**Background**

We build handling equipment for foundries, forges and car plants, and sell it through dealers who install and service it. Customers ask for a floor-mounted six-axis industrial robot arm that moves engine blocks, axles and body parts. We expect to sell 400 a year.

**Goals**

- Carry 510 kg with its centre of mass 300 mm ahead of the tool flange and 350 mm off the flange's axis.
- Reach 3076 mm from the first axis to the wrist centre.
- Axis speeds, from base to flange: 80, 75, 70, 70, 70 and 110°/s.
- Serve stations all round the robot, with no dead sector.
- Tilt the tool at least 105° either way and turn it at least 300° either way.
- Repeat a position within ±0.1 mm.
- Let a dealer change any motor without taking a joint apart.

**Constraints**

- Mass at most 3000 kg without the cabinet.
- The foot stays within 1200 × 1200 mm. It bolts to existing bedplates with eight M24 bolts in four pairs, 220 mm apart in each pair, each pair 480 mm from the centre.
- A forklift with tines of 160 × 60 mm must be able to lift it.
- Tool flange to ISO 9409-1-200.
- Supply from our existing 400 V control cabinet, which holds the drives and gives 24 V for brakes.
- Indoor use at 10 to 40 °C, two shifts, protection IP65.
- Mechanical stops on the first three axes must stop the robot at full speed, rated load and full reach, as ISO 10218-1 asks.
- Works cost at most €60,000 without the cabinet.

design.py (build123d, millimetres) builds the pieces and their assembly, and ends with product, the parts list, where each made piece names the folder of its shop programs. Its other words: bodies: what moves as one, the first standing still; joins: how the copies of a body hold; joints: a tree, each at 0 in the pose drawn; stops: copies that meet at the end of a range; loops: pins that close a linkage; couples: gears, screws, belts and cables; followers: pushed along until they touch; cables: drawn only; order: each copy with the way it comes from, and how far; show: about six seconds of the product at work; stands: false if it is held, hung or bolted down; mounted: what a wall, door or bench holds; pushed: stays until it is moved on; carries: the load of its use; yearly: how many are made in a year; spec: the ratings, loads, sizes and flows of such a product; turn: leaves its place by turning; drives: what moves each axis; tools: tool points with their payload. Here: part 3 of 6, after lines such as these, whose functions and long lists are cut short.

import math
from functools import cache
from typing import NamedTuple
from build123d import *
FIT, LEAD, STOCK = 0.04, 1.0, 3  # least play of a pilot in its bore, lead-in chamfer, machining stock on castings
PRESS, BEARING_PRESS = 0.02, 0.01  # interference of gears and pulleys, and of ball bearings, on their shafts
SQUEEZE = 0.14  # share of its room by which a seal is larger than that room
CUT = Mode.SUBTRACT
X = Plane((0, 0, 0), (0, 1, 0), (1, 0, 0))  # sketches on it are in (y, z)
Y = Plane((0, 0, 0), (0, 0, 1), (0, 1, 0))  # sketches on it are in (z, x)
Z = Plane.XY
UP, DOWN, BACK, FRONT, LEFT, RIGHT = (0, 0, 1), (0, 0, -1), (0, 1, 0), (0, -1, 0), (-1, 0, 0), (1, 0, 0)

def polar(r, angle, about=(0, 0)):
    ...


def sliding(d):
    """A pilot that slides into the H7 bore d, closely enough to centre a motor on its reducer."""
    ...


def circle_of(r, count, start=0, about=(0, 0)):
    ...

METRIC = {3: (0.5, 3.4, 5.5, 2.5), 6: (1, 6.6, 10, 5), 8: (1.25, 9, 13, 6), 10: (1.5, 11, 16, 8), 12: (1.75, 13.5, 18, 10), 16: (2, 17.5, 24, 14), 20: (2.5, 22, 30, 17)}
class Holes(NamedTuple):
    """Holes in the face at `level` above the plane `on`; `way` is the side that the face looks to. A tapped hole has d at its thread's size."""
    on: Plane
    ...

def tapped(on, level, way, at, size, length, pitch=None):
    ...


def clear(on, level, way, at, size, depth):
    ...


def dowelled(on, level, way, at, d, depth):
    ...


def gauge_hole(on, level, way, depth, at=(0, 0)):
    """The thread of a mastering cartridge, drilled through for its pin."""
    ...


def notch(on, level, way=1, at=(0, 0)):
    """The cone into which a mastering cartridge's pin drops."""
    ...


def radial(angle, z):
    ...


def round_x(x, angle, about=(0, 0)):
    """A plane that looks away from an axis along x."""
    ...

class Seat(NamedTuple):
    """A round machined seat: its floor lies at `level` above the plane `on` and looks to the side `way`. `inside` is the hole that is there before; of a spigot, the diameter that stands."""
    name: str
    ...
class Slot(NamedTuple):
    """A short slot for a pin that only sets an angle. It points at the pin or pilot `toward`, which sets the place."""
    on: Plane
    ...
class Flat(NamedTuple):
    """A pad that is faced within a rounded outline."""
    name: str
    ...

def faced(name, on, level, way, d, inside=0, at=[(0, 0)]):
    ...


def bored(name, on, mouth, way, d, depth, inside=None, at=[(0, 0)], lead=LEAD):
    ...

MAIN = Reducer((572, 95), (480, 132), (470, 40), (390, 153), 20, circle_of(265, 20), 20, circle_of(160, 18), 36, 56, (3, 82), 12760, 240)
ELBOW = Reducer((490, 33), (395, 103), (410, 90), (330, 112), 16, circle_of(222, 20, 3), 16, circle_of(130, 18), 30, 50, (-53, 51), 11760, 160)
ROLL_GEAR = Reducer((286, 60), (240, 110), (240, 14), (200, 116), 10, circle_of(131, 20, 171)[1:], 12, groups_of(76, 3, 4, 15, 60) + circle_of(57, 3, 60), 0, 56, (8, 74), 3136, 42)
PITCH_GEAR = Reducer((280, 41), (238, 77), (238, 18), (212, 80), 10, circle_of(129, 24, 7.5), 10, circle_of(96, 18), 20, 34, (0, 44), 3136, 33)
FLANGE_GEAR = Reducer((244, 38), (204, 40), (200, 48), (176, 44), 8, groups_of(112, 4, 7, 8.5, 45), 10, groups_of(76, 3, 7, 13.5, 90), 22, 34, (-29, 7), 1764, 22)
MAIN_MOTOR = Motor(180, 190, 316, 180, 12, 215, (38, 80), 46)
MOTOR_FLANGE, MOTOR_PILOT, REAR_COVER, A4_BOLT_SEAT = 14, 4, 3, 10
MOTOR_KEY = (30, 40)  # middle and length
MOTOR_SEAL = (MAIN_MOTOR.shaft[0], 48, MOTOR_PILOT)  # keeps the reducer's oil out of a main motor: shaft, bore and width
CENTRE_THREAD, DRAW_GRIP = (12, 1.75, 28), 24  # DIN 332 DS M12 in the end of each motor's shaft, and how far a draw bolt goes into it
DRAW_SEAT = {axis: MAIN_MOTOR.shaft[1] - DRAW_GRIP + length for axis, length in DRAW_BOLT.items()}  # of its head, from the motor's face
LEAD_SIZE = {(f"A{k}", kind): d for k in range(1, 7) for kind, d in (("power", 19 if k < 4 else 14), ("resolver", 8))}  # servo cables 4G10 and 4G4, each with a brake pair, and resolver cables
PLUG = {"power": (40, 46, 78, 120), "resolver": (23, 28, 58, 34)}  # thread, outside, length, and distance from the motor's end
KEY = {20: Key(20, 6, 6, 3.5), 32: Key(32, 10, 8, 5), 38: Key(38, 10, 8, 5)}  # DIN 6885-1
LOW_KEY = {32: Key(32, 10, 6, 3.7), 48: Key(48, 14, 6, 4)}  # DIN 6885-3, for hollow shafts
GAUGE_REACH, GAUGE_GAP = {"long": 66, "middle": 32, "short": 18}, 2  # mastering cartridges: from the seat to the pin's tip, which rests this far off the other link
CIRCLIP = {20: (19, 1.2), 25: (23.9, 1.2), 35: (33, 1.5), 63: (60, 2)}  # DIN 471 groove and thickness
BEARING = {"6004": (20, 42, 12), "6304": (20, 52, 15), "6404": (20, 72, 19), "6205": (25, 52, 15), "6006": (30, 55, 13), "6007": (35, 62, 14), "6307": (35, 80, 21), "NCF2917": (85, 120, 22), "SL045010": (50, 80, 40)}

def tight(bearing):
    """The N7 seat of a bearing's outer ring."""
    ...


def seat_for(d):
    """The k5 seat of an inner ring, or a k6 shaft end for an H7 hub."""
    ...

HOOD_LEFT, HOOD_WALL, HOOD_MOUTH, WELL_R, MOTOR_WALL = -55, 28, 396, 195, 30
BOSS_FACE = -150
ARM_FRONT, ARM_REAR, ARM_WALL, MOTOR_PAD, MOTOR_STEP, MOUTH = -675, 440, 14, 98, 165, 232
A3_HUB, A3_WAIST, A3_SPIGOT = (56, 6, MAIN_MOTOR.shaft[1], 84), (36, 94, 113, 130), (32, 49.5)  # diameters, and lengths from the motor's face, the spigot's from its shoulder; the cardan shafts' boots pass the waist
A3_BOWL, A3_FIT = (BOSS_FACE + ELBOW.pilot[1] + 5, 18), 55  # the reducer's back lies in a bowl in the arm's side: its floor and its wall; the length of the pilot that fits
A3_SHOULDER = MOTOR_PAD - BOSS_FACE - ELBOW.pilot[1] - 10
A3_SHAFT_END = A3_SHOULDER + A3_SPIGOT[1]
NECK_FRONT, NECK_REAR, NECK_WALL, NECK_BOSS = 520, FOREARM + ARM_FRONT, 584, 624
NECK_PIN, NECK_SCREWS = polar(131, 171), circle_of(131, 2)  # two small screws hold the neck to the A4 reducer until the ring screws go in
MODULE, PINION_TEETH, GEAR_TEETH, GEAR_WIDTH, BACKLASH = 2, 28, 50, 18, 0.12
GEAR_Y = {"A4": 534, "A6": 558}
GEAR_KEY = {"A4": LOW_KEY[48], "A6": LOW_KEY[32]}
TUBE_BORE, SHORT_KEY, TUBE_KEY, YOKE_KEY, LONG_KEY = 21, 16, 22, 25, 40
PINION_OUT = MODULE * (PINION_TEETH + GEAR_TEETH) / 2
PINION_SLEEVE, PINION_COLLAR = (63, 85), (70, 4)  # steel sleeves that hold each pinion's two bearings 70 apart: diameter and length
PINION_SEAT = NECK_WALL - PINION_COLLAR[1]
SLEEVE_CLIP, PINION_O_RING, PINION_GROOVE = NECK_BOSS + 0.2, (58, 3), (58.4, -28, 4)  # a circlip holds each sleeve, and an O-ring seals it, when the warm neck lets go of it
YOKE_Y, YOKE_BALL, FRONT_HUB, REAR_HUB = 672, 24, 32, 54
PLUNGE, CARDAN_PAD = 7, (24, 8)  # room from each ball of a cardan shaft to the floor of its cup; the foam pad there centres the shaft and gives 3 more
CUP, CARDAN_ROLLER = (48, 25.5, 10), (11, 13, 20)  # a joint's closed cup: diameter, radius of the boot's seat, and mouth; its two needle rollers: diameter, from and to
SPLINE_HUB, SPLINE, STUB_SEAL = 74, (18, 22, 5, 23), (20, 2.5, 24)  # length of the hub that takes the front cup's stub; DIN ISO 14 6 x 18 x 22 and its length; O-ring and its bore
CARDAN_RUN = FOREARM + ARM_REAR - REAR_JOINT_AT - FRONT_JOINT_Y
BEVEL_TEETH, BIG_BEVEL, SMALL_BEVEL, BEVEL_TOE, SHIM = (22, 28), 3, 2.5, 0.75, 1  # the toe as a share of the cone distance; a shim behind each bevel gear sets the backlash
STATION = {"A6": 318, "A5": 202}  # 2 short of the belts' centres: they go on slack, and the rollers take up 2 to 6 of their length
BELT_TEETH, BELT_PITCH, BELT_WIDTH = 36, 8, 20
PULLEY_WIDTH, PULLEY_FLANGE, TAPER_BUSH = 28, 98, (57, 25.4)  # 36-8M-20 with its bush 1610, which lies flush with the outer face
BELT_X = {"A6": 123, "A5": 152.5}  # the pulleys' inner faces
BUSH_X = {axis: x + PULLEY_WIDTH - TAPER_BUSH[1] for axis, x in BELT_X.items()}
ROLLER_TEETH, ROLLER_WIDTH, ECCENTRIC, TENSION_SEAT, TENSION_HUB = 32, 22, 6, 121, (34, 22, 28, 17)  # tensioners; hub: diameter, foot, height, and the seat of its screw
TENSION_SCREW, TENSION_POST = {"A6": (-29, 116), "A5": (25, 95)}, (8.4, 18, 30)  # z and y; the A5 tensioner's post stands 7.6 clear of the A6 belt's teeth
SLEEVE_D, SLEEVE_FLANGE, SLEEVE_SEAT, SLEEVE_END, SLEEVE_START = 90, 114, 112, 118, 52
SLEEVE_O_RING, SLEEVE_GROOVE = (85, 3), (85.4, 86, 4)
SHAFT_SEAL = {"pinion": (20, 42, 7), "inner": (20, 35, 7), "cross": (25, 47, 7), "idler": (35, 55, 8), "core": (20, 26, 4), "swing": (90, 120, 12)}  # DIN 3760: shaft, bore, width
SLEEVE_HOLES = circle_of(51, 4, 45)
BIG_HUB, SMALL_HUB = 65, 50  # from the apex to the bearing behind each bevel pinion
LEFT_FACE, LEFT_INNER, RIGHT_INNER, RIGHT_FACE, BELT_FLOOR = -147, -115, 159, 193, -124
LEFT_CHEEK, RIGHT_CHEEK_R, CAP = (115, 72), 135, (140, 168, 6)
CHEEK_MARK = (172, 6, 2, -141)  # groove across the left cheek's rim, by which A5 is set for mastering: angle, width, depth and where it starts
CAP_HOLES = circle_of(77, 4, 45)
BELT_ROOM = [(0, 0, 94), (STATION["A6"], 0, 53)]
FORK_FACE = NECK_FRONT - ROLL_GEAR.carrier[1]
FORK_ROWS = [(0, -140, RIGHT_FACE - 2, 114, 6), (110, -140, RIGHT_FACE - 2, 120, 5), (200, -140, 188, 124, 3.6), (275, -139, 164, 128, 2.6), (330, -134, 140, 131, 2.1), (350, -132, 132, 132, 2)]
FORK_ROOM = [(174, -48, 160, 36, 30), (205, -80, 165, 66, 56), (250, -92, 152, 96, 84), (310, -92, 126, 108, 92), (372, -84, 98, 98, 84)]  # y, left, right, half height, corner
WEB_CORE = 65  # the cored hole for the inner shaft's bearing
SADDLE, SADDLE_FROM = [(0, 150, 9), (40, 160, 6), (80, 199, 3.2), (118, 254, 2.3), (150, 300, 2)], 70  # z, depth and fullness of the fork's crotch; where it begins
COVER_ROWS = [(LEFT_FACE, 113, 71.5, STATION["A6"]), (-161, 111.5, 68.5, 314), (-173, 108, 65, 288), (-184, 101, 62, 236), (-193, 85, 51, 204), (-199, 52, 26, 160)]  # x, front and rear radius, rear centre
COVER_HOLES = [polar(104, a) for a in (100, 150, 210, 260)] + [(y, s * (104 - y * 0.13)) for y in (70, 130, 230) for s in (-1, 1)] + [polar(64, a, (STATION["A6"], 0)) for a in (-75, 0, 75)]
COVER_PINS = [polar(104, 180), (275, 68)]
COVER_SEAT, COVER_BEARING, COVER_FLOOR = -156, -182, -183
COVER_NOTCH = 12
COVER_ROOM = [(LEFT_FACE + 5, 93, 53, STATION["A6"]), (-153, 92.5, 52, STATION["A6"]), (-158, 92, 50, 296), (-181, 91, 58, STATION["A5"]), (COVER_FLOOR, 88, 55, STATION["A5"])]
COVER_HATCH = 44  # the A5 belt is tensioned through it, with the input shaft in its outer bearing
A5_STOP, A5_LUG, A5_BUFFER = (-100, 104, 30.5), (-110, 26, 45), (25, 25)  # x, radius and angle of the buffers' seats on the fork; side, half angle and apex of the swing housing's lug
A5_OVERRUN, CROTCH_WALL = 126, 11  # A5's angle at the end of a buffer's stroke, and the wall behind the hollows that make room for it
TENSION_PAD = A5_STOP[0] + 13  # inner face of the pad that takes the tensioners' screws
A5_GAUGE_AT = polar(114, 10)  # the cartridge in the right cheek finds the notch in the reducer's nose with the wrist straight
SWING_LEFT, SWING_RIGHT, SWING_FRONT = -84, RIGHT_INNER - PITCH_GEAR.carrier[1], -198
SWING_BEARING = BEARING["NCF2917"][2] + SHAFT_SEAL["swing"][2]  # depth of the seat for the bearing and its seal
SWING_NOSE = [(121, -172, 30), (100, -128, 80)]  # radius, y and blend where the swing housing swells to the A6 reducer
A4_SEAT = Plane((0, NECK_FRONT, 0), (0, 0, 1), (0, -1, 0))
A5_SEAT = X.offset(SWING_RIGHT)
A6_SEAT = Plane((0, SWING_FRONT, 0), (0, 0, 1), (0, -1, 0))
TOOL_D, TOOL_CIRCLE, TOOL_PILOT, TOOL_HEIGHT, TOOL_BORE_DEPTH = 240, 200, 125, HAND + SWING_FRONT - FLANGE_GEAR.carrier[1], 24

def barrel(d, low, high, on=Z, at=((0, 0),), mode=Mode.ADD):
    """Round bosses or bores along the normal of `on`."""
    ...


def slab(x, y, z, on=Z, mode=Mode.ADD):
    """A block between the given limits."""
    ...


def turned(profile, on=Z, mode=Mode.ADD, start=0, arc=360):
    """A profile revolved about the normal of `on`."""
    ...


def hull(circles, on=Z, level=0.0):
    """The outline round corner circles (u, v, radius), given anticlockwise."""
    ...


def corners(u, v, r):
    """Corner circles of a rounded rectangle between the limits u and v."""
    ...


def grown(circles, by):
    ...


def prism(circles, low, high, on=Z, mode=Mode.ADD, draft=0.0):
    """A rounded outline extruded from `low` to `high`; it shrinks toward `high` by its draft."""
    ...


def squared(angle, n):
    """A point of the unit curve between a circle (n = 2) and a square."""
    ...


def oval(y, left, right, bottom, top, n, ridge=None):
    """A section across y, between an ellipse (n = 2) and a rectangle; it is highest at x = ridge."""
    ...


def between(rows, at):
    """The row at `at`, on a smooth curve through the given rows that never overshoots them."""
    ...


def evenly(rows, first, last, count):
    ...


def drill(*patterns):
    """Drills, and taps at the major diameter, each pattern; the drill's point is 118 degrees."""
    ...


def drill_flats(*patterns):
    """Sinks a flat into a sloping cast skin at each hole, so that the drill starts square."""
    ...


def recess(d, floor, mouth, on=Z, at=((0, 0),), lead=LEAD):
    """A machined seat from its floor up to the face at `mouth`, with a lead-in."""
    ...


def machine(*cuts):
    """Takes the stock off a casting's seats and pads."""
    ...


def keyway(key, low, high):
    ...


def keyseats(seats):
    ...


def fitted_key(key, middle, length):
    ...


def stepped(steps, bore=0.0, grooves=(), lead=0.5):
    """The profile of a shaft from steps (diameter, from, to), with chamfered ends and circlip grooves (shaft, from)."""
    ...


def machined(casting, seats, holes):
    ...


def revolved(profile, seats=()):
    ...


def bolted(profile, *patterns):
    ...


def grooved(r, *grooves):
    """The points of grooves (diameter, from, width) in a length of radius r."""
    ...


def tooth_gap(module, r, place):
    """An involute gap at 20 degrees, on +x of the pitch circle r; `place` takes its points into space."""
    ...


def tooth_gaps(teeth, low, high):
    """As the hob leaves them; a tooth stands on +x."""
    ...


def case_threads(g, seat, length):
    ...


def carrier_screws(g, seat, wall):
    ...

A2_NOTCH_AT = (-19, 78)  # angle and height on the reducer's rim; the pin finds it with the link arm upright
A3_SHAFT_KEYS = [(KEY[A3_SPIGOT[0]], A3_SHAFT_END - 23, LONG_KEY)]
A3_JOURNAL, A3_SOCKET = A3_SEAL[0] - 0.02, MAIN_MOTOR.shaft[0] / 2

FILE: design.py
A3_SHAFT_PROFILE = [(METRIC[12][1] / 2, A3_HUB[2]), (A3_SOCKET, A3_HUB[2]), (A3_SOCKET, A3_HUB[1] + LEAD), (A3_SOCKET + LEAD, A3_HUB[1]), (A3_HUB[0] / 2 - LEAD, A3_HUB[1]), (A3_HUB[0] / 2, A3_HUB[1] + LEAD), (A3_HUB[0] / 2, A3_HUB[3]),
                    (A3_WAIST[0] / 2, A3_WAIST[1]), (A3_WAIST[0] / 2, A3_WAIST[2]), (A3_JOURNAL / 2, A3_WAIST[3]), (A3_JOURNAL / 2, A3_SHOULDER - 3), (A3_JOURNAL / 2 - 1.5, A3_SHOULDER),
                    (seat_for(A3_SPIGOT[0]) / 2, A3_SHOULDER), *stepped([(seat_for(A3_SPIGOT[0]), A3_SHOULDER, A3_SHAFT_END)], METRIC[12][1], lead=LEAD)[3:]]


def make_a3_drive_shaft():
    with BuildPart() as shaft:
        turned(A3_SHAFT_PROFILE)
        keyway(KEY[MAIN_MOTOR.shaft[0]], A3_HUB[1], MOTOR_KEY[0] + MOTOR_KEY[1] / 2 + 2)
        keyseats(A3_SHAFT_KEYS)
    return shaft.part


# ================================================================ wrist: neck and input gear stage (along z, from the wrist centre)
NECK_R = ROLL_GEAR.flange[0] / 2
NECK_PROFILE = [(0, NECK_WALL), (ROLL_GEAR.pilot[0] / 2, NECK_WALL), (ROLL_GEAR.pilot[0] / 2, NECK_FRONT + LEAD), (ROLL_GEAR.pilot[0] / 2 + LEAD, NECK_FRONT), (NECK_R - 1, NECK_FRONT), (NECK_R, NECK_FRONT + 1), (NECK_R, NECK_REAR - 1), (NECK_R - 1, NECK_REAR),
                (sliding(MOUTH) / 2, NECK_REAR), (sliding(MOUTH) / 2, NECK_BOSS - LEAD), (sliding(MOUTH) / 2 - LEAD, NECK_BOSS), (0, NECK_BOSS)]
PINIONS = [(0, PINION_OUT), (0, -PINION_OUT)]
BEARINGS_END = NECK_WALL + 28
NECK_SEATS = [bored("sleeve bores", Z, NECK_WALL, -1, PINION_SLEEVE[0], NECK_BOSS - NECK_WALL + 1, 34, PINIONS), bored("middle bearing seat", Z, NECK_WALL, -1, tight("6006"), BEARING["6006"][2], 34, lead=0.5),
              bored("end bearing seat", Z, NECK_WALL + BEARING["6006"][2], -1, tight("6004"), BEARINGS_END - NECK_WALL - BEARING["6006"][2], 34, lead=0.5),
              bored("seal seat", Z, BEARINGS_END, -1, SHAFT_SEAL["inner"][1], NECK_BOSS - BEARINGS_END + 1, 34, lead=0)]
in_neck = lambda points: [(-v, -u) for u, v in points]
NECK_BOLTS = clear(Z, NECK_FRONT, -1, in_neck(ROLL_GEAR.case_holes), 10, NECK_REAR - NECK_FRONT + 3)
NECK_THREADS = tapped(Z, NECK_FRONT, -1, in_neck(NECK_SCREWS), 8, 18)
NECK_DOWELS = [dowelled(Z, level, way, in_neck([NECK_PIN]), 10, deep) for level, way, deep in ((NECK_FRONT, -1, 20), (NECK_REAR, 1, 12))]
NECK_WINDOWS = Holes(Z, NECK_WALL, -1, [*PINIONS, (0, 0)], 34, NECK_BOSS - NECK_WALL + 3)
NECK_PLUGS = [tapped(radial(a, 562), NECK_R, 1, [(0, 0)], 16, 18, 1.5)._replace(depth=30, sink=d) for a, d in ((90, 25), (72, 22))]


def make_wrist_neck():
    with BuildPart() as neck:
        turned(NECK_PROFILE)
        machine(*NECK_SEATS)
        drill(NECK_BOLTS, NECK_THREADS, *NECK_DOWELS, NECK_WINDOWS, *NECK_PLUGS)
    return neck.part


YOKE_END = YOKE_Y + FRONT_HUB - 0.2
PINION_KEYS, PINION_CLIP = [(KEY[20], YOKE_Y + 15, YOKE_KEY)], PINION_SEAT + PINION_SLEEVE[1]


def pinion_profile(axis):
    low = GEAR_Y[axis] - 1
    return stepped([(MODULE * (PINION_TEETH + 2), low, low + GEAR_WIDTH + 2), (27, low + GEAR_WIDTH + 2, PINION_SEAT), (seat_for(20), PINION_SEAT, YOKE_END)], grooves=[(20, PINION_CLIP)])


def pinion(axis):
    with BuildPart() as shaft:
        turned(pinion_profile(axis))
        tooth_gaps(PINION_TEETH, GEAR_Y[axis] - 1, GEAR_Y[axis] + GEAR_WIDTH + 1)
        keyseats(PINION_KEYS)
    return shaft.part


def make_a4_pinion():
    return pinion("A4")


def make_a6_pinion():
    return pinion("A6")


def gear_profile(axis):
    r, bore = MODULE * (GEAR_TEETH + 2) / 2, GEAR_KEY[axis].shaft / 2
    return [(bore + 0.5, 0), (r - 0.5, 0), (r, 0.5), (r, GEAR_WIDTH - 0.5), (r - 0.5, GEAR_WIDTH), (bore + 0.5, GEAR_WIDTH), (bore, GEAR_WIDTH - 0.5), (bore, 0.5)]


def spur_gear(axis):
    with BuildPart() as gear:
        turned(gear_profile(axis))
        tooth_gaps(GEAR_TEETH, 0, GEAR_WIDTH)
        keyway(GEAR_KEY[axis], 0, GEAR_WIDTH)
    return gear.part


def make_a4_gear():
    return spur_gear("A4")


def make_a6_gear():
    return spur_gear("A6")


# ================================================================ wrist: shafts and sleeves (along z)
CARDAN = math.hypot(CARDAN_RUN, MOTOR_STEP - PINION_OUT)
STRAIGHTER = CARDAN - CARDAN_RUN  # the straight cardan shaft reaches this much further
INNER_BEARING, MIDDLE_BEARING = STATION["A5"] + SMALL_HUB, STATION["A6"] + BIG_HUB
THRUST_CLIP = BEARINGS_END - BEARING["6004"][2] - CIRCLIP[20][1]  # passes the bevel pinion's thrust to the end bearing; the web bearing floats
INNER_PROFILE = stepped([(seat_for(20), STATION["A5"] + 26, YOKE_END - STRAIGHTER)], grooves=[(20, INNER_BEARING + BEARING["6404"][2]), (20, THRUST_CLIP - 0.1), (20, BEARINGS_END)])
INNER_KEYS = [(KEY[20], INNER_BEARING - 11, SHORT_KEY), (KEY[20], YOKE_Y + 15 - STRAIGHTER, YOKE_KEY)]
MIDDLE_PROFILE = stepped([(32 + PRESS, STATION["A6"] + 31, MIDDLE_BEARING), (seat_for(35), MIDDLE_BEARING, GEAR_Y["A6"]), (32 + PRESS, GEAR_Y["A6"], NECK_WALL), (seat_for(30), NECK_WALL, NECK_WALL + BEARING["6006"][2] - 1)], TUBE_BORE, [(35, FORK_FACE)])
MIDDLE_KEYS = [(LOW_KEY[32], MIDDLE_BEARING - 15, TUBE_KEY), (LOW_KEY[32], GEAR_Y["A6"] + 13, TUBE_KEY)]
SHAFT_TAIL = 3.5  # beyond a pulley, for its circlip
CROSS_PROFILE = {axis: stepped([(seat_for(20), 25, SLEEVE_START), (seat_for(25), SLEEVE_START, BUSH_X["A6"]), (seat_for(20), BUSH_X["A6"], x + PULLEY_WIDTH + SHAFT_TAIL)], grooves=[(25, SLEEVE_END), (20, x + PULLEY_WIDTH)]) for axis, x in BELT_X.items()}
CROSS_KEYS = {"A5": [(KEY[20], SLEEVE_START - 12, SHORT_KEY), (KEY[20], BUSH_X["A5"] + 3, LONG_KEY)], "A6": [(KEY[20], SLEEVE_START - 12, SHORT_KEY), (KEY[20], BUSH_X["A6"] + 13, SHORT_KEY)]}
IDLER_START = 31
IDLER_PROFILE = stepped([(32 + PRESS, IDLER_START, BIG_HUB), (seat_for(35), BIG_HUB, BUSH_X["A6"]), (32, BUSH_X["A6"], BELT_X["A6"] + PULLEY_WIDTH)], TUBE_BORE, [(35, SLEEVE_END)])
CORE_SEAL_SEAT = bored("seal seat", Z, IDLER_START, -1, SHAFT_SEAL["core"][1], SHAFT_SEAL["core"][2] + 0.5, lead=0.3)
IDLER_KEYS = [(LOW_KEY[32], BIG_HUB - 15, TUBE_KEY), (LOW_KEY[32], BUSH_X["A6"] + 12.5, TUBE_KEY)]
A5_SHAFT_END = SWING_RIGHT - PITCH_GEAR.pilot[1] - 4 + 49.5

A5_SHAFT_PROFILE = stepped([(seat_for(20), -A5_SHAFT_END, BEARING["6004"][2] - COVER_BEARING - 0.5)])
A5_SHAFT_KEYS = [(KEY[20], 24 - A5_SHAFT_END, LONG_KEY), (KEY[20], BUSH_X["A5"] + 13, SHORT_KEY)]
SPACER_PROFILE = [(10.55, 0), *stepped([(32, 0, BELT_X["A5"] - BELT_X["A6"])], 20.1)[1:], (10.05, 0.5)]


def make_inner_shaft():
    return revolved(INNER_PROFILE, INNER_KEYS)


def make_middle_shaft():
    return revolved(MIDDLE_PROFILE, MIDDLE_KEYS)


def make_short_cross_shaft():
    return revolved(CROSS_PROFILE["A6"], CROSS_KEYS["A6"])


def make_cross_shaft():
    return revolved(CROSS_PROFILE["A5"], CROSS_KEYS["A5"])


def make_idler_shaft():
    return machined(revolved(IDLER_PROFILE, IDLER_KEYS), {"inner end": [CORE_SEAL_SEAT]}, [])


def make_a5_input_shaft():
    return revolved(A5_SHAFT_PROFILE, A5_SHAFT_KEYS)


def make_pulley_spacer():
    with BuildPart() as spacer:
        turned(SPACER_PROFILE)
        keyway(KEY[20], 0, BELT_X["A5"] - BELT_X["A6"])
    return spacer.part


SLEEVE_BOLTS = clear(Z, SLEEVE_END, 1, SLEEVE_HOLES, 6, SLEEVE_END - SLEEVE_SEAT + 3)


def sleeve_profile(d, start, collar, bearing, seal, sunk=0, grooves=(), shoulder=None):
    """A bearing at each end, the first `sunk` deeper, and a shaft seal behind the one in the collar (diameter, from, to). The outside steps up at a shoulder (diameter, from)."""
    (flange, seat, end), width, (_, bore, thick) = collar, BEARING[bearing][2], SHAFT_SEAL[seal]
    r, waist, step = tight(bearing) / 2, bore / 2 - 2.5, end - width - thick - 1
    wide, at = shoulder or (d, seat)
    rise = [(d / 2, at), (wide / 2 - 0.5, at), (wide / 2, at + 0.5)] if shoulder else []
    return [(r + 0.5, start), (d / 2 - LEAD, start), (d / 2, start + LEAD), *grooved(d / 2, *grooves), *rise, (wide / 2, seat), (flange / 2, seat), (flange / 2, end - 0.5), (flange / 2 - 0.5, end), (r + 0.5, end),
            (r, end - 0.5), (r, end - width), (bore / 2, end - width), (bore / 2, step), (waist, step), (waist, start + sunk + width), (r, start + sunk + width), (r, start + 0.5)]


SLEEVE_COLLAR = (SLEEVE_FLANGE, SLEEVE_SEAT, SLEEVE_END)
BEARING_SLEEVE = sleeve_profile(sliding(SLEEVE_D), SLEEVE_START, SLEEVE_COLLAR, "6205", "cross", grooves=[SLEEVE_GROOVE])
PIVOT_START = -SWING_LEFT - SWING_BEARING
PIVOT_SHOULDER = (SLEEVE_D + PRESS, PIVOT_START + BEARING["NCF2917"][2])  # with the rib of the swing bearing's outer ring, which lies inboard, it keeps the bevel pair from closing up
PIVOT_SLEEVE = sleeve_profile(BEARING["NCF2917"][0] + PRESS, PIVOT_START, SLEEVE_COLLAR, "6007", "idler", BIG_HUB - PIVOT_START, shoulder=PIVOT_SHOULDER)
SLEEVE_CLIP_WIDTH = CIRCLIP[PINION_SLEEVE[0]][1] + 0.15
SLEEVE_CLIP_GROOVE = (CIRCLIP[PINION_SLEEVE[0]][0], PINION_SEAT - SLEEVE_CLIP - SLEEVE_CLIP_WIDTH, SLEEVE_CLIP_WIDTH)
PINION_SLEEVE_PROFILE = sleeve_profile(PINION_SLEEVE[0] + 3 * PRESS, -PINION_SLEEVE[1], (PINION_COLLAR[0], -PINION_COLLAR[1], 0), "6304", "pinion", grooves=[SLEEVE_CLIP_GROOVE, PINION_GROOVE])


def make_pinion_sleeve():
    return revolved(PINION_SLEEVE_PROFILE)


def make_bearing_sleeve():
    return bolted(BEARING_SLEEVE, SLEEVE_BOLTS)


def make_pivot_sleeve():
    return bolted(PIVOT_SLEEVE, SLEEVE_BOLTS)


# ================================================================ wrist: fork, cheek cover, swing housing, tool flange
LEFTWARD = {name: Plane((0, y, 0), (0, 0, 1), (-1, 0, 0)) for name, y in {**STATION, "pivot": 0}.items()}
CHEEK = [(0, 0, LEFT_CHEEK[0]), (STATION["A6"], 0, LEFT_CHEEK[1])]
COVER_THREADS = tapped(X, LEFT_FACE, -1, COVER_HOLES, 6, 16)
COVER_DOWELS = [dowelled(X, LEFT_FACE, way, pins, 6, deep) for way, pins, deep in ((-1, COVER_PINS, 10), (1, COVER_PINS[:1], 7))]  # in the fork, in the cover
COVER_SLOT = Slot(X, LEFT_FACE, 1, COVER_PINS[1], COVER_PINS[0], COVER_DOWELS[1].d, COVER_DOWELS[1].depth)  # for the pin that is far from the cover's bearing
A5_GAUGE = gauge_hole(X, SWING_RIGHT + PITCH_GEAR.nose[1] + GAUGE_GAP + GAUGE_REACH["short"], 1, 20, A5_GAUGE_AT)
A5_BUFFER_THREADS = [tapped(round_x(A5_STOP[0], s * (A5_STOP[2] + 90), polar(A5_STOP[1], s * A5_STOP[2])), 0, 1, [(0, 0)], 6, 14) for s in (-1, 1)]
FORK_PLUG = tapped(Z, 131, 1, [(45, 290)], 16, 14, 1.5)._replace(depth=32)  # fills and drains the fork and neck
FORK_SLOT = Slot(A4_SEAT, ROLL_GEAR.carrier[1], -1, (76, 0), (0, 0), 12, 17)  # the seat centres the fork on A4's carrier, the carrier's pin keys it, and the screws' grip takes the torque
FORK_PIN_GRIP = 14  # in the carrier
TENSION_THREADS = tapped(LEFTWARD["pivot"], TENSION_SEAT, 1, list(TENSION_SCREW.values()), 8, 21)
FORK_DRILLING = [tapped(A4_SEAT, ROLL_GEAR.carrier[1], -1, ROLL_GEAR.carrier_holes, 12, 27)._replace(depth=34), carrier_screws(PITCH_GEAR, A5_SEAT, RIGHT_FACE - RIGHT_INNER), tapped(X, RIGHT_FACE - CAP[2], 1, CAP_HOLES, 6, 13),
                 *(tapped(side, SLEEVE_SEAT, 1, SLEEVE_HOLES, 6, 16) for side in LEFTWARD.values()), COVER_THREADS, COVER_DOWELS[0], A5_GAUGE, TENSION_THREADS, FORK_PLUG, *A5_BUFFER_THREADS]
SIDE_BORES = [(side.origin.Y, 0) for side in LEFTWARD.values()]
FORK_SEATS = {"rear": [bored("A4 carrier seat", Y, FORK_FACE + 4, 1, ROLL_GEAR.carrier[0], 4, 74, lead=0.5), bored("middle bearing seat", Y, FORK_FACE, 1, tight("6307"), FORK_FACE - MIDDLE_BEARING, 74),
                       bored("inner bearing seat", Y, INNER_BEARING + BEARING["6404"][2], 1, *BEARING["6404"][1:], WEB_CORE, lead=0), FORK_SLOT],
              "left": [Flat("cover face", X, LEFT_FACE, -1, grown(CHEEK, 2)), Seat("sleeve seats", X, -SLEEVE_SEAT, -1, SLEEVE_FLANGE + 2, STOCK + 1 - BELT_FLOOR - SLEEVE_SEAT, SLEEVE_D - 2 * STOCK, SIDE_BORES),
                       bored("sleeve bores", X, -SLEEVE_SEAT, -1, SLEEVE_D, SLEEVE_SEAT - SLEEVE_START + 1, at=SIDE_BORES), faced("tensioner seats", TENSION_THREADS.on, TENSION_SEAT, 1, TENSION_HUB[1] + 2, 0, TENSION_THREADS.at)],
              "right": [faced("screw seat", X, RIGHT_FACE, 1, 2 * RIGHT_CHEEK_R - 20, CAP[0] - 2 * STOCK), bored("cap recess", X, RIGHT_FACE, 1, CAP[1] + 1, CAP[2], CAP[0] - 2 * STOCK, lead=0.5),
                        bored("cap bore", X, RIGHT_FACE - CAP[2], 1, CAP[0], RIGHT_FACE - CAP[2] - RIGHT_INNER + STOCK + 1), Seat("cartridge's well", X, A5_GAUGE.level, 1, 24, RIGHT_FACE + STOCK - A5_GAUGE.level, 0, A5_GAUGE.at)],
              "between the cheeks": [faced("A5 carrier seat", X, RIGHT_INNER, -1, 220, CAP[0])]}


def crotch_hollows(wall=0.0):
    """Cuts the room that the swing housing's nose takes as it crushes a buffer, and a wall round it."""
    (r, y, blend), (neck, back, _), out = *SWING_NOSE, wall + 2
    front = SWING_FRONT - FLANGE_GEAR.carrier[1]
    for side in (-1, 1):
        turned([(60, front), (r + out, front), (r + out, y + out / 4, blend + out), (neck + out, back + out / 4), (60, back + out / 4)], Plane(Rot(side * A5_OVERRUN, 0, 0) * Y.location), CUT, 90 + 90 * side - 75, 150)


def fork_room():
    with BuildPart() as room:
        loft([Face(hull(corners((-half, half), (left, right), corner), Y, y)) for y, left, right, half, corner in FORK_ROOM], ruled=True)
        for side in (-1, 1):
            prism([(222, side * 68, 15), (262, side * 70, 18)], -98, -40, X)
            prism([(186, side * 52, 16), (215, side * 50, 20)], 140, 166, X)
        crotch_hollows(CROTCH_WALL)
        slab((-200, 200), (INNER_BEARING - 6, INNER_BEARING + BEARING["6404"][2]), (-52, 52), mode=CUT)
        barrel(116, -200, -SLEEVE_START, X, SIDE_BORES[:2], CUT)
        barrel(SLEEVE_D - 2 * STOCK, -130, -12, X, SIDE_BORES[:2])
        barrel(WEB_CORE, INNER_BEARING - 12, INNER_BEARING + 30, Y)
        barrel(74, 360, FORK_FACE + 20, Y)
    return room.part


def crotch_section(z):
    _, depth, full = between(SADDLE, abs(z))
    left, right = LEFT_INNER, RIGHT_INNER + STOCK
    bend = [Vector((left + right + (right - left) * c) / 2, SADDLE_FROM + (depth - SADDLE_FROM) * s, z) for c, s in (squared(a, full) for a in range(0, 181, 12))]
    ends = [bend[-1], Vector(left, -200, z), Vector(right, -200, z), bend[0]]
    return Face(Wire([Edge.make_spline(bend, [Vector(BACK), Vector(FRONT)]), *(Edge.make_line(*pair) for pair in zip(ends, ends[1:]))]))


def fork_casting():
    carrier = ROLL_GEAR.carrier[0] / 2 - STOCK
    with BuildPart() as fork:
        loft([oval(y, left, right, -half, half, n) for y, left, right, half, n in evenly(FORK_ROWS, 0, FORK_ROWS[-1][0], 11)])
        turned([(0, 340), (126, 340), (124, FORK_FACE + 4), (carrier, FORK_FACE + 4), (carrier, FORK_FACE + STOCK), (0, FORK_FACE + STOCK)], Y)
        prism(CHEEK, LEFT_FACE - STOCK, -96, X)
        turned([(0, RIGHT_INNER), (RIGHT_CHEEK_R, RIGHT_INNER), (RIGHT_CHEEK_R, RIGHT_FACE - 14, 10), (RIGHT_CHEEK_R - 26, RIGHT_FACE + STOCK), (0, RIGHT_FACE + STOCK)], X)
        loft([crotch_section(z) for z in range(-150, 151, 25)], mode=CUT)
        crotch_hollows()
        barrel(24, A6_GAUGE.level, A6_GAUGE.level + 18, Plane(Rot(-A5_OVERRUN, 0, 0) * A6_SEAT.location * A6_GAUGE.on.location), mode=CUT)  # and a dimple for A6's mastering cartridge
        barrel(216, RIGHT_INNER - STOCK, RIGHT_INNER + 6, X)
        turned([(0, LEFT_INNER - 4), (80, LEFT_INNER - 4), (66, SWING_LEFT - 4, 4), (0, SWING_LEFT - 4)], X)
        x, r, half = A5_STOP  # pad for the tensioners, whose flanks carry the A5 buffers
        turned([(70, LEFT_INNER - 4), (r + 36, LEFT_INNER - 4), (r + 32, x + 4, 4), (r + 14, TENSION_PAD, 4), (70, TENSION_PAD)], X, start=-half, arc=2 * half)
        barrel(32, 110, FORK_PLUG.level, at=FORK_PLUG.at)
        barrel(20, 100, FORK_FACE + 10, Y, [(math.hypot(*NECK_PIN), 0)], CUT)  # flute for the ring screws' driver; the fork is turned to each in turn
        prism(BELT_ROOM, LEFT_FACE - 10, BELT_FLOOR, X, CUT)
        barrel(SLEEVE_FLANGE + 2, LEFT_FACE - 10, BELT_FLOOR, X, SIDE_BORES[:1], CUT)
        prism(corners((STATION["A5"] + 46, STATION["A6"] - 46), (-26, 26), 4), LEFT_FACE, 1 - SLEEVE_SEAT, X, CUT)
        barrel(SLEEVE_D - 2 * STOCK, LEFT_FACE, -60, X, mode=CUT)
        barrel(CAP[0] - 2 * STOCK, RIGHT_INNER - 10, RIGHT_FACE + 10, X, mode=CUT)
        for x, r in ((LEFT_INNER - 8, LEFT_CHEEK[0]), (RIGHT_FACE - 16, RIGHT_CHEEK_R)):  # scoops in the cheeks' rims
            turned([(0, r - 9), (11, r - 9, 4), (15, r + 6), (0, r + 6)], Plane((x, 0, 0), RIGHT, (0, *polar(1, 202))), CUT)
        angle, width, depth, start = CHEEK_MARK
        barrel(width, start, LEFT_INNER + 1, X, [polar(LEFT_CHEEK[0] + width / 2 - depth, angle)], CUT)
        add(fork_room(), mode=CUT)
    return fork.part


def make_fork():
    return machined(fork_casting(), FORK_SEATS, FORK_DRILLING)


COVER_SCREWS = clear(X, COVER_SEAT, -1, COVER_HOLES, 6, LEFT_FACE - COVER_SEAT + 3)


def cover_section(x, front, rear, y):
    return Face(hull([(0, 0, front), (y, 0, rear)], X, x))


COVER_SEATS = {"right": [Flat("joint face", X, LEFT_FACE, 1, grown(CHEEK, 1)), bored("bearing seat", X, COVER_FLOOR, 1, BEARING["6004"][1], BEARING["6004"][2] + COVER_FLOOR - COVER_BEARING, 32, lead=0.5), COVER_SLOT],
               "left": [bored("tensioner's hatch", X, COVER_ROWS[-1][0] - 2, -1, COVER_HATCH, COVER_FLOOR - COVER_ROWS[-1][0] + 3, 0, [TENSION_SCREW["A5"][::-1]], 0)]}
COVER_NOTCHES = [((y, z), polar(20, math.degrees(math.atan2(z, y - min(max(y, 0), STATION["A6"]))), (y, z))) for y, z in COVER_HOLES]  # from each screw out through the rim


def cover_casting():
    with BuildPart() as cover:
        loft([cover_section(*row) for row in COVER_ROWS])
        extrude(cover_section(*COVER_ROWS[0]), STOCK, dir=RIGHT)
        loft([cover_section(*row) for row in COVER_ROOM], ruled=True, mode=CUT)
        turned([(0, COVER_FLOOR + 1), (26, COVER_FLOOR + 1), (20, COVER_FLOOR - 3), (0, COVER_FLOOR - 3)], X.shift_origin((0, STATION["A5"], 0)), CUT)
        barrel(32, COVER_BEARING - BEARING["6004"][2] - 1, COVER_BEARING + 1, X, mode=CUT)
    return cover.part


def make_cheek_cover():
    with BuildPart() as cover:
        add(machined(cover_casting(), COVER_SEATS, [COVER_SCREWS, COVER_DOWELS[1]]))
        add([Solid.extrude(Face(hull([(*p, COVER_NOTCH / 2) for p in ends], X, COVER_SEAT)), (-40, 0, 0)) for ends in COVER_NOTCHES], mode=CUT)
    return cover.part


CAP_PROFILE = [(0, RIGHT_INNER + 1), (CAP[0] / 2 - 8, RIGHT_INNER + 1), (CAP[0] / 2 - 8, RIGHT_INNER - 5), (sliding(CAP[0]) / 2 - LEAD, RIGHT_INNER - 5), (sliding(CAP[0]) / 2, RIGHT_INNER - 5 + LEAD), (sliding(CAP[0]) / 2, RIGHT_FACE - CAP[2]),
               (CAP[1] / 2, RIGHT_FACE - CAP[2]), (CAP[1] / 2, RIGHT_FACE - 1), (CAP[1] / 2 - 1, RIGHT_FACE), (0, RIGHT_FACE)]
CAP_BOLTS = clear(Z, RIGHT_FACE, 1, CAP_HOLES, 6, CAP[2] + 3)


def make_centring_cap():
    return bolted(CAP_PROFILE, CAP_BOLTS)


SWING_CARTRIDGE = Plane((0, 0, 0), (0, 0, 1), (0, -1, 0))
SWING_PLUGS = [tapped(round_x(-43, angle), 79, 1, [(0, 0)], 10, 12, 1)._replace(depth=25) for angle in (240, 120)]  # drain and filler
SWING_DRILLING = [case_threads(PITCH_GEAR, A5_SEAT, 22), case_threads(FLANGE_GEAR, A6_SEAT, 20), tapped(SWING_CARTRIDGE, SLEEVE_SEAT, 1, SLEEVE_HOLES, 6, 16), *SWING_PLUGS]
SWING_CORE = PITCH_GEAR.pilot[0] - 8  # the cored hole for the A5 reducer's pilot
SWING_SEATS = {"right": [faced("A5 case seat", X, SWING_RIGHT, 1, PITCH_GEAR.flange[0] + 4, SWING_CORE), bored("A5 case pilot", X, SWING_RIGHT, 1, PITCH_GEAR.pilot[0], PITCH_GEAR.pilot[1] + 1, SWING_CORE)],
               "left": [faced("bearing face", X, SWING_LEFT, -1, 161, 112), bored("bearing seat", X, SWING_LEFT, -1, tight("NCF2917"), SWING_BEARING, 112)],
               "front": [faced("A6 case seat", A6_SEAT, 0, 1, FLANGE_GEAR.flange[0] + 2, FLANGE_GEAR.pilot[0] - 2 * STOCK), bored("A6 case pilot", A6_SEAT, 0, 1, FLANGE_GEAR.pilot[0], FLANGE_GEAR.pilot[1] + 2, 112),
                         Seat("sleeve seat", SWING_CARTRIDGE, SLEEVE_SEAT, 1, SLEEVE_FLANGE + 2, 36, SLEEVE_D - 2 * STOCK), bored("sleeve bore", SWING_CARTRIDGE, SLEEVE_SEAT, 1, SLEEVE_D, SLEEVE_SEAT - SLEEVE_START + 2)]}


def swing_casting():
    front, pilot, floor = SWING_FRONT - STOCK, FLANGE_GEAR.pilot[0] / 2 - STOCK, SWING_FRONT + FLANGE_GEAR.pilot[1] + 2 - STOCK
    with BuildPart() as swing:
        turned([(0, SWING_LEFT - 40), (77, SWING_LEFT - 40), (78, -50, 60), (140, 36, 40), (140, 150), (0, 150)], X)
        turned([(0, front), (SWING_NOSE[0][0], front), *SWING_NOSE, (70, -20), (0, -20)], Y)
        fillet(swing.edges(Select.NEW), 24)
        turned([(0, SWING_RIGHT + STOCK), (144, SWING_RIGHT + STOCK), (146, 160), (0, 160)], X, CUT)
        turned([(0, SWING_LEFT - STOCK), (79, SWING_LEFT - STOCK), (80, SWING_LEFT), (96, SWING_LEFT, 30), (160, -140), (0, -140)], X, CUT)
        side, half, apex = A5_LUG  # lug whose flanks meet the A5 buffers squarely
        r = A5_STOP[1] - polar(apex, half)[0]
        turned([(r - 16, -60), (r - 16, side, 4), (r + 16, side, 4), (r + 16, -60)], X.shift_origin((0, -apex, 0)), start=180 - half, arc=2 * half)
        drill_flats(*SWING_PLUGS)
        with BuildPart(mode=CUT):  # the room for the bevel pair
            turned([(0, -100), (56, -100), (56, -44, 20), (SWING_CORE / 2, 38, 20), (SWING_CORE / 2, 100), (0, 100)], X)
            barrel(116, -200, -SLEEVE_START, Y, mode=CUT)
            turned([(0, front - 1), (pilot, front - 1), (pilot, floor), (56, floor), (54, -SLEEVE_SEAT - STOCK), (SLEEVE_D / 2 - STOCK, -SLEEVE_SEAT - STOCK), (SLEEVE_D / 2 - STOCK, -30), (0, -30)], Y)
    return swing.part


def make_swing_housing():
    return machined(swing_casting(), SWING_SEATS, SWING_DRILLING)


TOOL_PROFILE = [(40, 0), (FLANGE_GEAR.carrier[0] / 2, 0), (FLANGE_GEAR.carrier[0] / 2, -3), (102, -3), (103, -2), (103, 8), (111, 14), (111, TOOL_HEIGHT - 16), (TOOL_D / 2 - 2, TOOL_HEIGHT - 16), (TOOL_D / 2, TOOL_HEIGHT - 14), (TOOL_D / 2, TOOL_HEIGHT - 6),
                (TOOL_D / 2 - 2, TOOL_HEIGHT - 4), (112, TOOL_HEIGHT - 4), (112, TOOL_HEIGHT - 1), (111, TOOL_HEIGHT), (TOOL_PILOT / 2 + LEAD, TOOL_HEIGHT), (TOOL_PILOT / 2, TOOL_HEIGHT - LEAD), (TOOL_PILOT / 2, TOOL_HEIGHT - TOOL_BORE_DEPTH), (40, TOOL_HEIGHT - TOOL_BORE_DEPTH)]
TOOL_SEAT = TOOL_HEIGHT - 11
TOOL_BOLTS = clear(Z, TOOL_SEAT, 1, FLANGE_GEAR.carrier_holes, 10, TOOL_SEAT + 3)
TOOL_GROOVE = Seat("screw ring", Z, TOOL_SEAT, 1, 170, TOOL_HEIGHT - TOOL_SEAT, 134, spigot=True)
TOOL_THREADS = tapped(Z, TOOL_HEIGHT, 1, circle_of(TOOL_CIRCLE / 2, 12, 180)[1:], 12, 18)
A6_GAUGE_Z = 4
A6_NOTCH = notch(radial(180, A6_GAUGE_Z), 103)  # the cartridge finds it with A6 half a turn from zero
TOOL_PIN = Holes(Z, TOOL_HEIGHT, 1, [polar(TOOL_CIRCLE / 2, 180)], 12, 15, reamed=True)


def make_tool_flange():
    with BuildPart() as flange:
        turned(TOOL_PROFILE)
        machine(TOOL_GROOVE)
        drill(TOOL_BOLTS, TOOL_THREADS, TOOL_PIN, A6_NOTCH)
    return flange.part


# ================================================================ bought: reducers (their teeth, pins, oil and oil plugs are not drawn)
def gearing(g):
    """Inside a reducer: the case's bore, the carrier's journals, a main bearing's width, the cranks' circle, and where the discs begin and end."""
    bore, width = round(min(g.nose[0], g.pilot[0]) - 0.05 * g.flange[0]), round(0.14 * (g.pilot[1] + g.carrier[1]))
    return bore, round(0.86 * bore), width, round(0.23 * bore), *g.discs


def pillars(g, low, high, grow=0, mode=Mode.ADD):
    journal = gearing(g)[1]
    for angle in (60, 180, 300):
        turned([(0.24 * journal - grow, low), (0.465 * journal + grow, low), (0.465 * journal + grow, high), (0.24 * journal - grow, high)], mode=mode, start=angle - 31 - grow, arc=62 + 2 * grow)


A4_GAUGE_AT = (216, 104)  # angle and height of the pin, which feels the carrier outside its seal
A4_GAUGE = gauge_hole(radial(*A4_GAUGE_AT), ROLL_GEAR.carrier[0] / 2 + GAUGE_GAP + GAUGE_REACH["middle"], 1, 9.5)
A6_GAUGE = gauge_hole(radial(0, FLANGE_GEAR.carrier[1] + A6_GAUGE_Z), A6_NOTCH.level + GAUGE_GAP + GAUGE_REACH["short"], 1, 14)

def make_reducer_case(g):
    bore = gearing(g)[0]
    (flange, high), (nose, top), (pilot, deep) = g.flange, g.nose, g.pilot
    with BuildPart() as case:
        hole = 0 if g is MAIN else g.input_d / 2 + 0.5
        back = [(bore / 2, -deep)] if g is ROLL_GEAR else [(bore / 2, REAR_COVER - deep), (hole, REAR_COVER - deep), (hole, -deep)]
        turned([*back, (sliding(pilot) / 2 - LEAD, -deep), (sliding(pilot) / 2, LEAD - deep), (sliding(pilot) / 2, 0), (flange / 2 - 1, 0), (flange / 2, 1), (flange / 2, high - 1), (flange / 2 - 1, high), (nose / 2, high), (nose / 2, top), (bore / 2, top)])
        barrel(METRIC[g.case_screw][1], 0, high, at=g.case_holes, mode=CUT)
        if g is ROLL_GEAR:
            barrel(10, 0, high, at=[NECK_PIN], mode=CUT)
            barrel(METRIC[8][1], 0, high, at=NECK_SCREWS, mode=CUT)
            slab((high - A4_GAUGE_AT[1], 7), (-8, 8), (nose / 2 - 2, A4_GAUGE.level), A4_GAUGE.on)
            barrel(4.2, bore / 2 - 1, A4_GAUGE.level, A4_GAUGE.on, mode=CUT)
            drill(A4_GAUGE)
        if g is FLANGE_GEAR:
            slab((-18, 7), (-9, 9), (110, A6_GAUGE.level), A6_GAUGE.on)
            drill(A6_GAUGE)
        if g is ELBOW:  # seam of the case's two rings
            turned([(flange / 2 - 1, 9), (flange / 2 + 1, 7.5), (flange / 2 + 1, 10.5)], mode=CUT)
            turned([(nose / 2, -deep), (pilot / 2, -deep), (pilot / 2, LEAD - A3_FIT), (nose / 2, LEAD - A3_FIT - (pilot - nose) / 2)], mode=CUT)  # its back clears the cast bowl
        if g is MAIN:
            drill(notch(radial(*A2_NOTCH_AT), flange / 2))
        if g is PITCH_GEAR:
            drill(notch(Z, top, 1, A5_GAUGE_AT))
    return case.part


def make_reducer_carrier(g):
    _, journal, width, crank, low, high = gearing(g)
    face, rear = g.carrier[1], REAR_COVER + 1 - g.pilot[1]
    with BuildPart() as carrier:
        barrel(journal, rear, low)
        pillars(g, low, high)
        turned([(0, high), (journal / 2, high), (journal / 2, high + width + 0.5), (sliding(g.carrier[0]) / 2, high + width + 0.5), (sliding(g.carrier[0]) / 2, face - 0.5), (sliding(g.carrier[0]) / 2 - 0.5, face), (0, face)])
        barrel(g.input_d + 0.1, rear, face if g in (MAIN, ROLL_GEAR) else high + 8.2, mode=CUT)
        barrel(2 * crank - g.input_d + 2, rear, rear + 0.7 * width, at=circle_of(crank, 3), mode=CUT)
        barrel(0.12 * journal, rear, high + width / 2, at=circle_of(crank, 3), mode=CUT)
        if g.grip:
            barrel(g.carrier_screw, face - g.grip, face, at=g.carrier_holes, mode=CUT)
        else:
            barrel(g.input_d + 8.4, face - 14.1, face - 7.9, mode=CUT)
            barrel(METRIC[g.carrier_screw][1], rear, face, at=g.carrier_holes, mode=CUT)
            barrel(METRIC[g.carrier_screw][2] + 1, rear, A4_BOLT_SEAT, at=g.carrier_holes, mode=CUT)
            barrel(FORK_SLOT.pin, face - FORK_PIN_GRIP, face, at=[FORK_SLOT.at], mode=CUT)
            drill(notch(A4_GAUGE.on, g.carrier[0] / 2))
        if g in (PITCH_GEAR, ROLL_GEAR):
            barrel(CAP[0] if g is PITCH_GEAR else 66, face - 6, face, mode=CUT)
    return carrier.part


def make_cycloid_disc(g):
    bore, journal, _, crank, low, high = gearing(g)
    thick = (high - low) / 2 - 1
    with BuildPart() as disc:
        barrel(0.96 * bore, 0, thick, at=[(0.008 * bore, 0)])
        barrel(g.input_d + 8, 0, thick, mode=CUT)
        barrel(0.12 * journal, 0, thick, at=circle_of(crank, 3), mode=CUT)
        pillars(g, 0, thick, 2, CUT)
    return disc.part


def make_crankshaft(g):
    _, journal, width, crank, _, high = gearing(g)
    rear = REAR_COVER + 1 - g.pilot[1]
    with BuildPart() as shaft:
        barrel(0.12 * journal, rear + 0.5, high + width / 2)
        barrel(2 * crank - g.input_d - 0.6, rear + 0.5, rear + 0.7 * width - 0.5)
    return shaft.part


def ring(inside, outside, width, edges=(0, 0)):
    """`edges`: the chamfers at its bore and at its rim."""
    with BuildPart() as piece:
        barrel(outside, 0, width)
        barrel(inside, 0, width, mode=CUT)
        for d, edge in zip((inside, outside), edges):
            if edge:
                chamfer([e for e in piece.edges().filter_by(GeomType.CIRCLE) if abs(2 * e.radius - d) < 0.01], edge)
    return piece.part


def make_main_bearing(g):
    bore, journal, width = gearing(g)[:3]
    return ring(journal + 0.06, bore, width)


def make_lip_seal(shaft, bore, width, oversize=0.0):
    """Drawn free: its lip stands into the shaft."""
    r, lip, rim = shaft / 2, SQUEEZE * (bore - shaft) / 2, (bore + oversize) / 2
    return revolved([(r + 0.2, 0), (rim, 0), (rim, width), (r + 0.2, width), (r - lip, width / 2 + 1), (r - lip, width / 2 - 1)])


def make_output_seal(g):
    return make_lip_seal(sliding(g.carrier[0]), gearing(g)[0], 8)


def make_input_gear(g, key):
    """Keyed to the shaft that drives it; on the hollow reducer it carries its own key. Those of A1 to A3 are drawn tight onto their shafts by a bolt."""
    rear, face, shaft = -g.pilot[1], g.carrier[1], key.shaft
    with BuildPart() as gear:
        if g is ROLL_GEAR:
            seat = NECK_FRONT - GEAR_Y["A4"]
            turned(stepped([(shaft + PRESS, seat - GEAR_WIDTH - 1, seat), (g.input_d, seat, face - 14), (g.input_d + 8, face - 14, face - 8)], 37))
            slab((key.floor, key.floor + key.height), (-key.width / 2, key.width / 2), (seat - GEAR_WIDTH, seat))
            return gear.part
        mouth, far = (face + 22, rear + REAR_COVER + 1.5) if g is MAIN else (rear - (4 if g is PITCH_GEAR else 10), gearing(g)[5] + (6.5 if g is ELBOW else 8))
        floor = face + MOTOR_WALL - MAIN_MOTOR.shaft[1] if g is MAIN else SWING_FRONT + CROSS_PROFILE["A5"][-1][1] + 0.2 if g is FLANGE_GEAR else mouth + 49.7
        head = face + MOTOR_WALL - DRAW_SEAT["A1"] if g is MAIN else BOSS_FACE - MOTOR_PAD + DRAW_SEAT["A3"] if g is ELBOW else None
        barrel(g.input_d, mouth, far)
        recess(shaft + PRESS * (head is None), floor, mouth)
        keyway(key, *sorted((mouth, floor)))
        if head is not None:
            barrel(METRIC[12][1], floor, head, mode=CUT)
            barrel(METRIC[12][2] + 1, head, far, mode=CUT)
    return gear.part


# ================================================================ bought: motors


def plug_seat(m, kind):
    """Where a plug's thread begins on its angled socket; z points along the plug."""
    turn, side = (40, -40) if m is MAIN_MOTOR else (0, 24 if kind == "power" else -22)
    return Pos(m.side / 2 + PLUG[kind][1] / 2 + 4, side, m.length - PLUG[kind][3]) * Rot(180 - turn, 0, 0) * Pos(0, 0, PLUG[kind][1] / 2)


def motor_inside(m):
    """The housing's bore, the rotor's drum, a bearing's outside, and where the windings end and the rear bearing begins."""
    return m.side - 24, round(0.54 * m.side), m.shaft[0] + 42, m.length - 112, m.length - 58


def make_motor_housing(m):
    bore, _, bearing, _, rear = motor_inside(m)
    half, corner = m.side / 2, m.screw_circle / math.sqrt(8)
    notch = corner - METRIC[m.screw][2] / 2 - 3
    with BuildPart() as housing:
        square = corners((-half, half), (-half, half), 12)
        prism(grown(square, -0.6), MOTOR_FLANGE, m.length - 48)
        seams = [MOTOR_FLANGE - 1, round(0.23 * m.length), round(0.58 * m.length), m.length - 48]  # between the shields and the stator
        for low, high in zip(seams, seams[1:]):
            prism(square, low + 1, high)
        prism(corners((-half - 1, half + 1), (-half - 1, half + 1), 12), m.length - 48, m.length - 16)
        for turn in (0, 90, 180, 270):
            prism(corners((notch, 150), (notch, 150), 12), MOTOR_FLANGE, m.length, Z.rotated((0, 0, turn)), CUT)
            for u, v in ((half, notch - 12), (notch - 12, half)):  # pockets of the end shield's screws
                prism(corners((u - 11, u + 11), (v - 11, v + 11), 7), m.length - 56, m.length - 32, Z.rotated((0, 0, turn)), CUT)
        prism(corners((-m.flange / 2, m.flange / 2), (-m.flange / 2, m.flange / 2), 16), 0, MOTOR_FLANGE)
        prism([(*polar(half - 6, a), 6) for a in range(22, 360, 45)], m.length - 16, m.length)
        turned(stepped([(sliding(m.pilot), -MOTOR_PILOT, 1)], lead=LEAD))
        turned([(0, m.length), (15, m.length), (15, m.length + 8), (19, m.length + 9), (19, m.length + 19, 2), (0, m.length + 19)])
        for kind, (thread, outside, _, _) in PLUG.items():
            seat = Plane(plug_seat(m, kind))
            barrel(outside - 8, -outside / 2 - 6, 0, Plane(seat.from_local_coords((0, 0, -outside / 2)), (0, 0, 1), (1, 0, 0)))
            barrel(outside - 2, -outside + 2, 0, seat)
            barrel(thread, 0, 14, seat)
        barrel(METRIC[m.screw][1], -1, MOTOR_FLANGE, at=circle_of(m.screw_circle / 2, 4, 45), mode=CUT)
        turned([(0, -MOTOR_PILOT), (m.shaft[0] / 2 + 1.5, -MOTOR_PILOT), (m.shaft[0] / 2 + 1.5, 2), (bearing / 2, 2), (bearing / 2, 24), (bore / 2, 24), (bore / 2, rear), (bearing / 2, rear), (bearing / 2, rear + 18),
                (27, rear + 18), (27, m.length - 6), (0, m.length - 6)], mode=CUT)
        if m is MAIN_MOTOR:
            barrel(MOTOR_SEAL[1], -MOTOR_PILOT, 0, mode=CUT)
    return housing.part


def make_motor_stator(m):
    bore, drum, _, end, _ = motor_inside(m)
    return revolved([(drum / 2 + 8, 28), (bore / 2 - 4, 28, 6), (bore / 2 - 4, 48), (bore / 2, 48), (bore / 2, end - 20), (bore / 2 - 4, end - 20), (bore / 2 - 4, end, 6), (drum / 2 + 8, end), (drum / 2 + 0.6, end - 20), (drum / 2 + 0.6, 48)])


def make_motor_rotor(m):
    _, drum, _, end, rear = motor_inside(m)
    d, length = m.shaft
    with BuildPart() as rotor:
        turned(stepped([(seat_for(d), -length, 0), (d + 2, 0, 20), (d + 8, 20, 48), (drum, 48, end - 20), (d + 8, end - 20, rear), (d + 2, rear, rear + 18), (20, rear + 18, m.length - 10)], lead=LEAD))
        fitted_key(KEY[d], -MOTOR_KEY[0], MOTOR_KEY[1])
        drill(tapped(Z, -length, -1, [(0, 0)], CENTRE_THREAD[0], CENTRE_THREAD[2]))
    return rotor.part


def make_motor_bearing(m):
    return ring(m.shaft[0] + 2.06, motor_inside(m)[2], 17.9)


def make_motor_brake(m):
    return ring(m.shaft[0] + 9, motor_inside(m)[0], 42)


def make_resolver():
    return ring(20.6, 54, 24)


def make_plug(kind):
    """Its cable clamp is drawn open, for the thickest lead."""
    thread, outside, length, _ = PLUG[kind]
    lead = LEAD_SIZE["A1", kind] / 2 + 0.2
    return revolved([(thread / 2, 0), (outside / 2, 0), (outside / 2, 22), (outside / 2 - 2, 22), (outside / 2 - 2, length - 24), (outside / 2 - 5, length - 22), (outside / 2 - 5, length - 3), (lead + 2, length), (lead, length), (lead, 30), (0, 30), (0, 14), (thread / 2, 14)])


# ================================================================ bought: wrist transmission
def make_bevel_gear(module, teeth, key, back):
    """The apex is at the origin. On +x a pinion has a tooth and a wheel a gap. The slight curve along the Zerol teeth is left out."""
    r, z = module * teeth / 2, module * (sum(BEVEL_TEETH) - teeth) / 2
    cone, seat, hub = math.atan2(r, z), (key.shaft - PRESS) / 2, key.shaft / 2 + 7.5
    heel = lambda height, share=1: (share * (r + height * math.cos(cone)), share * (z - height * math.sin(cone)))
    toe, rim, back_cone = heel(-1.5 * module, BEVEL_TOE), heel(-2.5 * module), r / math.cos(cone)
    section = lambda share: tooth_gap(module, back_cone, lambda q, side: Vector(heel(q - back_cone)[0], side, heel(q - back_cone)[1]) * share)
    gap = Solid.make_loft([section(BEVEL_TOE - 0.03), section(1.03)], ruled=True)
    with BuildPart() as gear:
        turned([(seat, toe[1]), toe, heel(module, BEVEL_TOE), heel(module), rim, (hub, rim[1]), (hub, back - 1), (hub - 1, back), (seat + 0.5, back), (seat, back - 0.5)])
        add([gap.moved(Rot(0, 0, 360 * (k + 0.5 * (teeth == BEVEL_TEETH[0])) / teeth)) for k in range(teeth)], mode=CUT)
        keyway(key, 0, back)
    return gear.part


PULLEY_R, ROLLER_R = (round(teeth * BELT_PITCH / math.tau - 0.69, 2) for teeth in (BELT_TEETH, ROLLER_TEETH))
ROLLER_AT = {axis: (u, v + math.copysign(ECCENTRIC, u)) for axis, (u, v) in TENSION_SCREW.items()}  # drawn at the middle of its adjustment


def make_pulley(key):
    """HTD 8M, between two flanges. It slides on loose, and two screws draw its slit 1610 taper bush onto the shaft."""
    r, back = TAPER_BUSH[0] / 2, PULLEY_WIDTH - TAPER_BUSH[1]
    with BuildPart() as pulley:
        barrel(2 * PULLEY_R, 2.5, PULLEY_WIDTH - 2.5)
        barrel(5.2, 2.5, PULLEY_WIDTH - 2.5, at=circle_of(PULLEY_R - 0.8, BELT_TEETH), mode=CUT)
        barrel(PULLEY_FLANGE, 0, 2.5)
        barrel(PULLEY_FLANGE, PULLEY_WIDTH - 2.5, PULLEY_WIDTH)
        barrel(2 * r - 4, 0, back, mode=CUT)
        recess(key.shaft + BEARING_PRESS, PULLEY_WIDTH, back, lead=0.5)
        keyway(key, 0, PULLEY_WIDTH)
        slab((3 - r, 0), (-0.75, 0.75), (0, PULLEY_WIDTH), mode=CUT)
        turned([(r - 0.4, PULLEY_WIDTH - 1), (r + 0.4, PULLEY_WIDTH - 1), (r + 0.4, PULLEY_WIDTH), (r - 0.4, PULLEY_WIDTH)], mode=CUT)
        barrel(9.5, PULLEY_WIDTH - 3, PULLEY_WIDTH, at=circle_of(r, 2, 90), mode=CUT)
    return pulley.part


def make_belt(axis):
    """Its back only; its teeth stand 3.4 further in."""
    with BuildPart() as belt:
        run = [(0, 0, PULLEY_R + 0.03), (0, STATION[axis], PULLEY_R + 0.03)]
        run.insert(1 if ROLLER_AT[axis][0] > 0 else 2, (*ROLLER_AT[axis], ROLLER_R + 0.03))
        prism(grown(run, 2.6), (PULLEY_WIDTH - BELT_WIDTH) / 2, (PULLEY_WIDTH + BELT_WIDTH) / 2)
        prism(run, 0, PULLEY_WIDTH, mode=CUT)
    return belt.part


def make_tensioner_hub():
    """Its screw is on the z axis; a key in the hexagon turns it until the belt is taut."""
    d, foot, height, seat = TENSION_HUB
    with BuildPart() as hub:
        barrel(foot, 0, 5)
        barrel(d, 5, height, at=[(0, ECCENTRIC)])
        barrel(METRIC[8][1], 0, height, mode=CUT)
        barrel(METRIC[8][2] + 1, seat, height, mode=CUT)
        with BuildSketch(Z.offset(height)):
            with Locations((0, 15)):
                RegularPolygon(3, 6, major_radius=False)
        extrude(amount=-8, mode=CUT)
    return hub.part


def make_tensioner_roller():
    with BuildPart() as roller:
        add(ring(TENSION_HUB[0] + 0.06, 2 * ROLLER_R, ROLLER_WIDTH))
        barrel(5.2, 0, ROLLER_WIDTH, at=circle_of(ROLLER_R - 0.8, ROLLER_TEETH), mode=CUT)
    return roller.part


def set_screw_seat(bore, z):
    """In a hub, opposite the key; z points outward from the hub's rim."""
    return Plane((-bore / 2 - 8, 0, z), UP, LEFT).location


REAR_SET_SCREW, FRONT_SET_SCREW = set_screw_seat(32, YOKE_BALL + REAR_HUB / 2), set_screw_seat(20, FRONT_HUB / 2)
SPLINE_FROM = SPLINE_HUB - FRONT_HUB - 3 - SPLINE[3]  # behind the hub's mouth; the O-ring runs in front of it


def cup(length):
    """The joint's centre is at the origin, and its mouth looks to -z. The rollers run in two tracks inside its wall."""
    (d, seat, mouth), (roller, _, reach) = CUP, CARDAN_ROLLER
    Sphere(seat)
    slab((-d, d), (-d, d), (-d, -mouth), mode=CUT)
    slab((-d, d), (-d, d), (mouth, d), mode=CUT)
    turned(stepped([(d, 0, length)], lead=LEAD))
    barrel(26.1, -mouth, 13 + PLUNGE, mode=CUT)
    slab((-reach - 0.8, reach + 0.8), (-roller / 2 - 0.05, roller / 2 + 0.05), (-mouth, roller / 2 + PLUNGE + 2), mode=CUT)
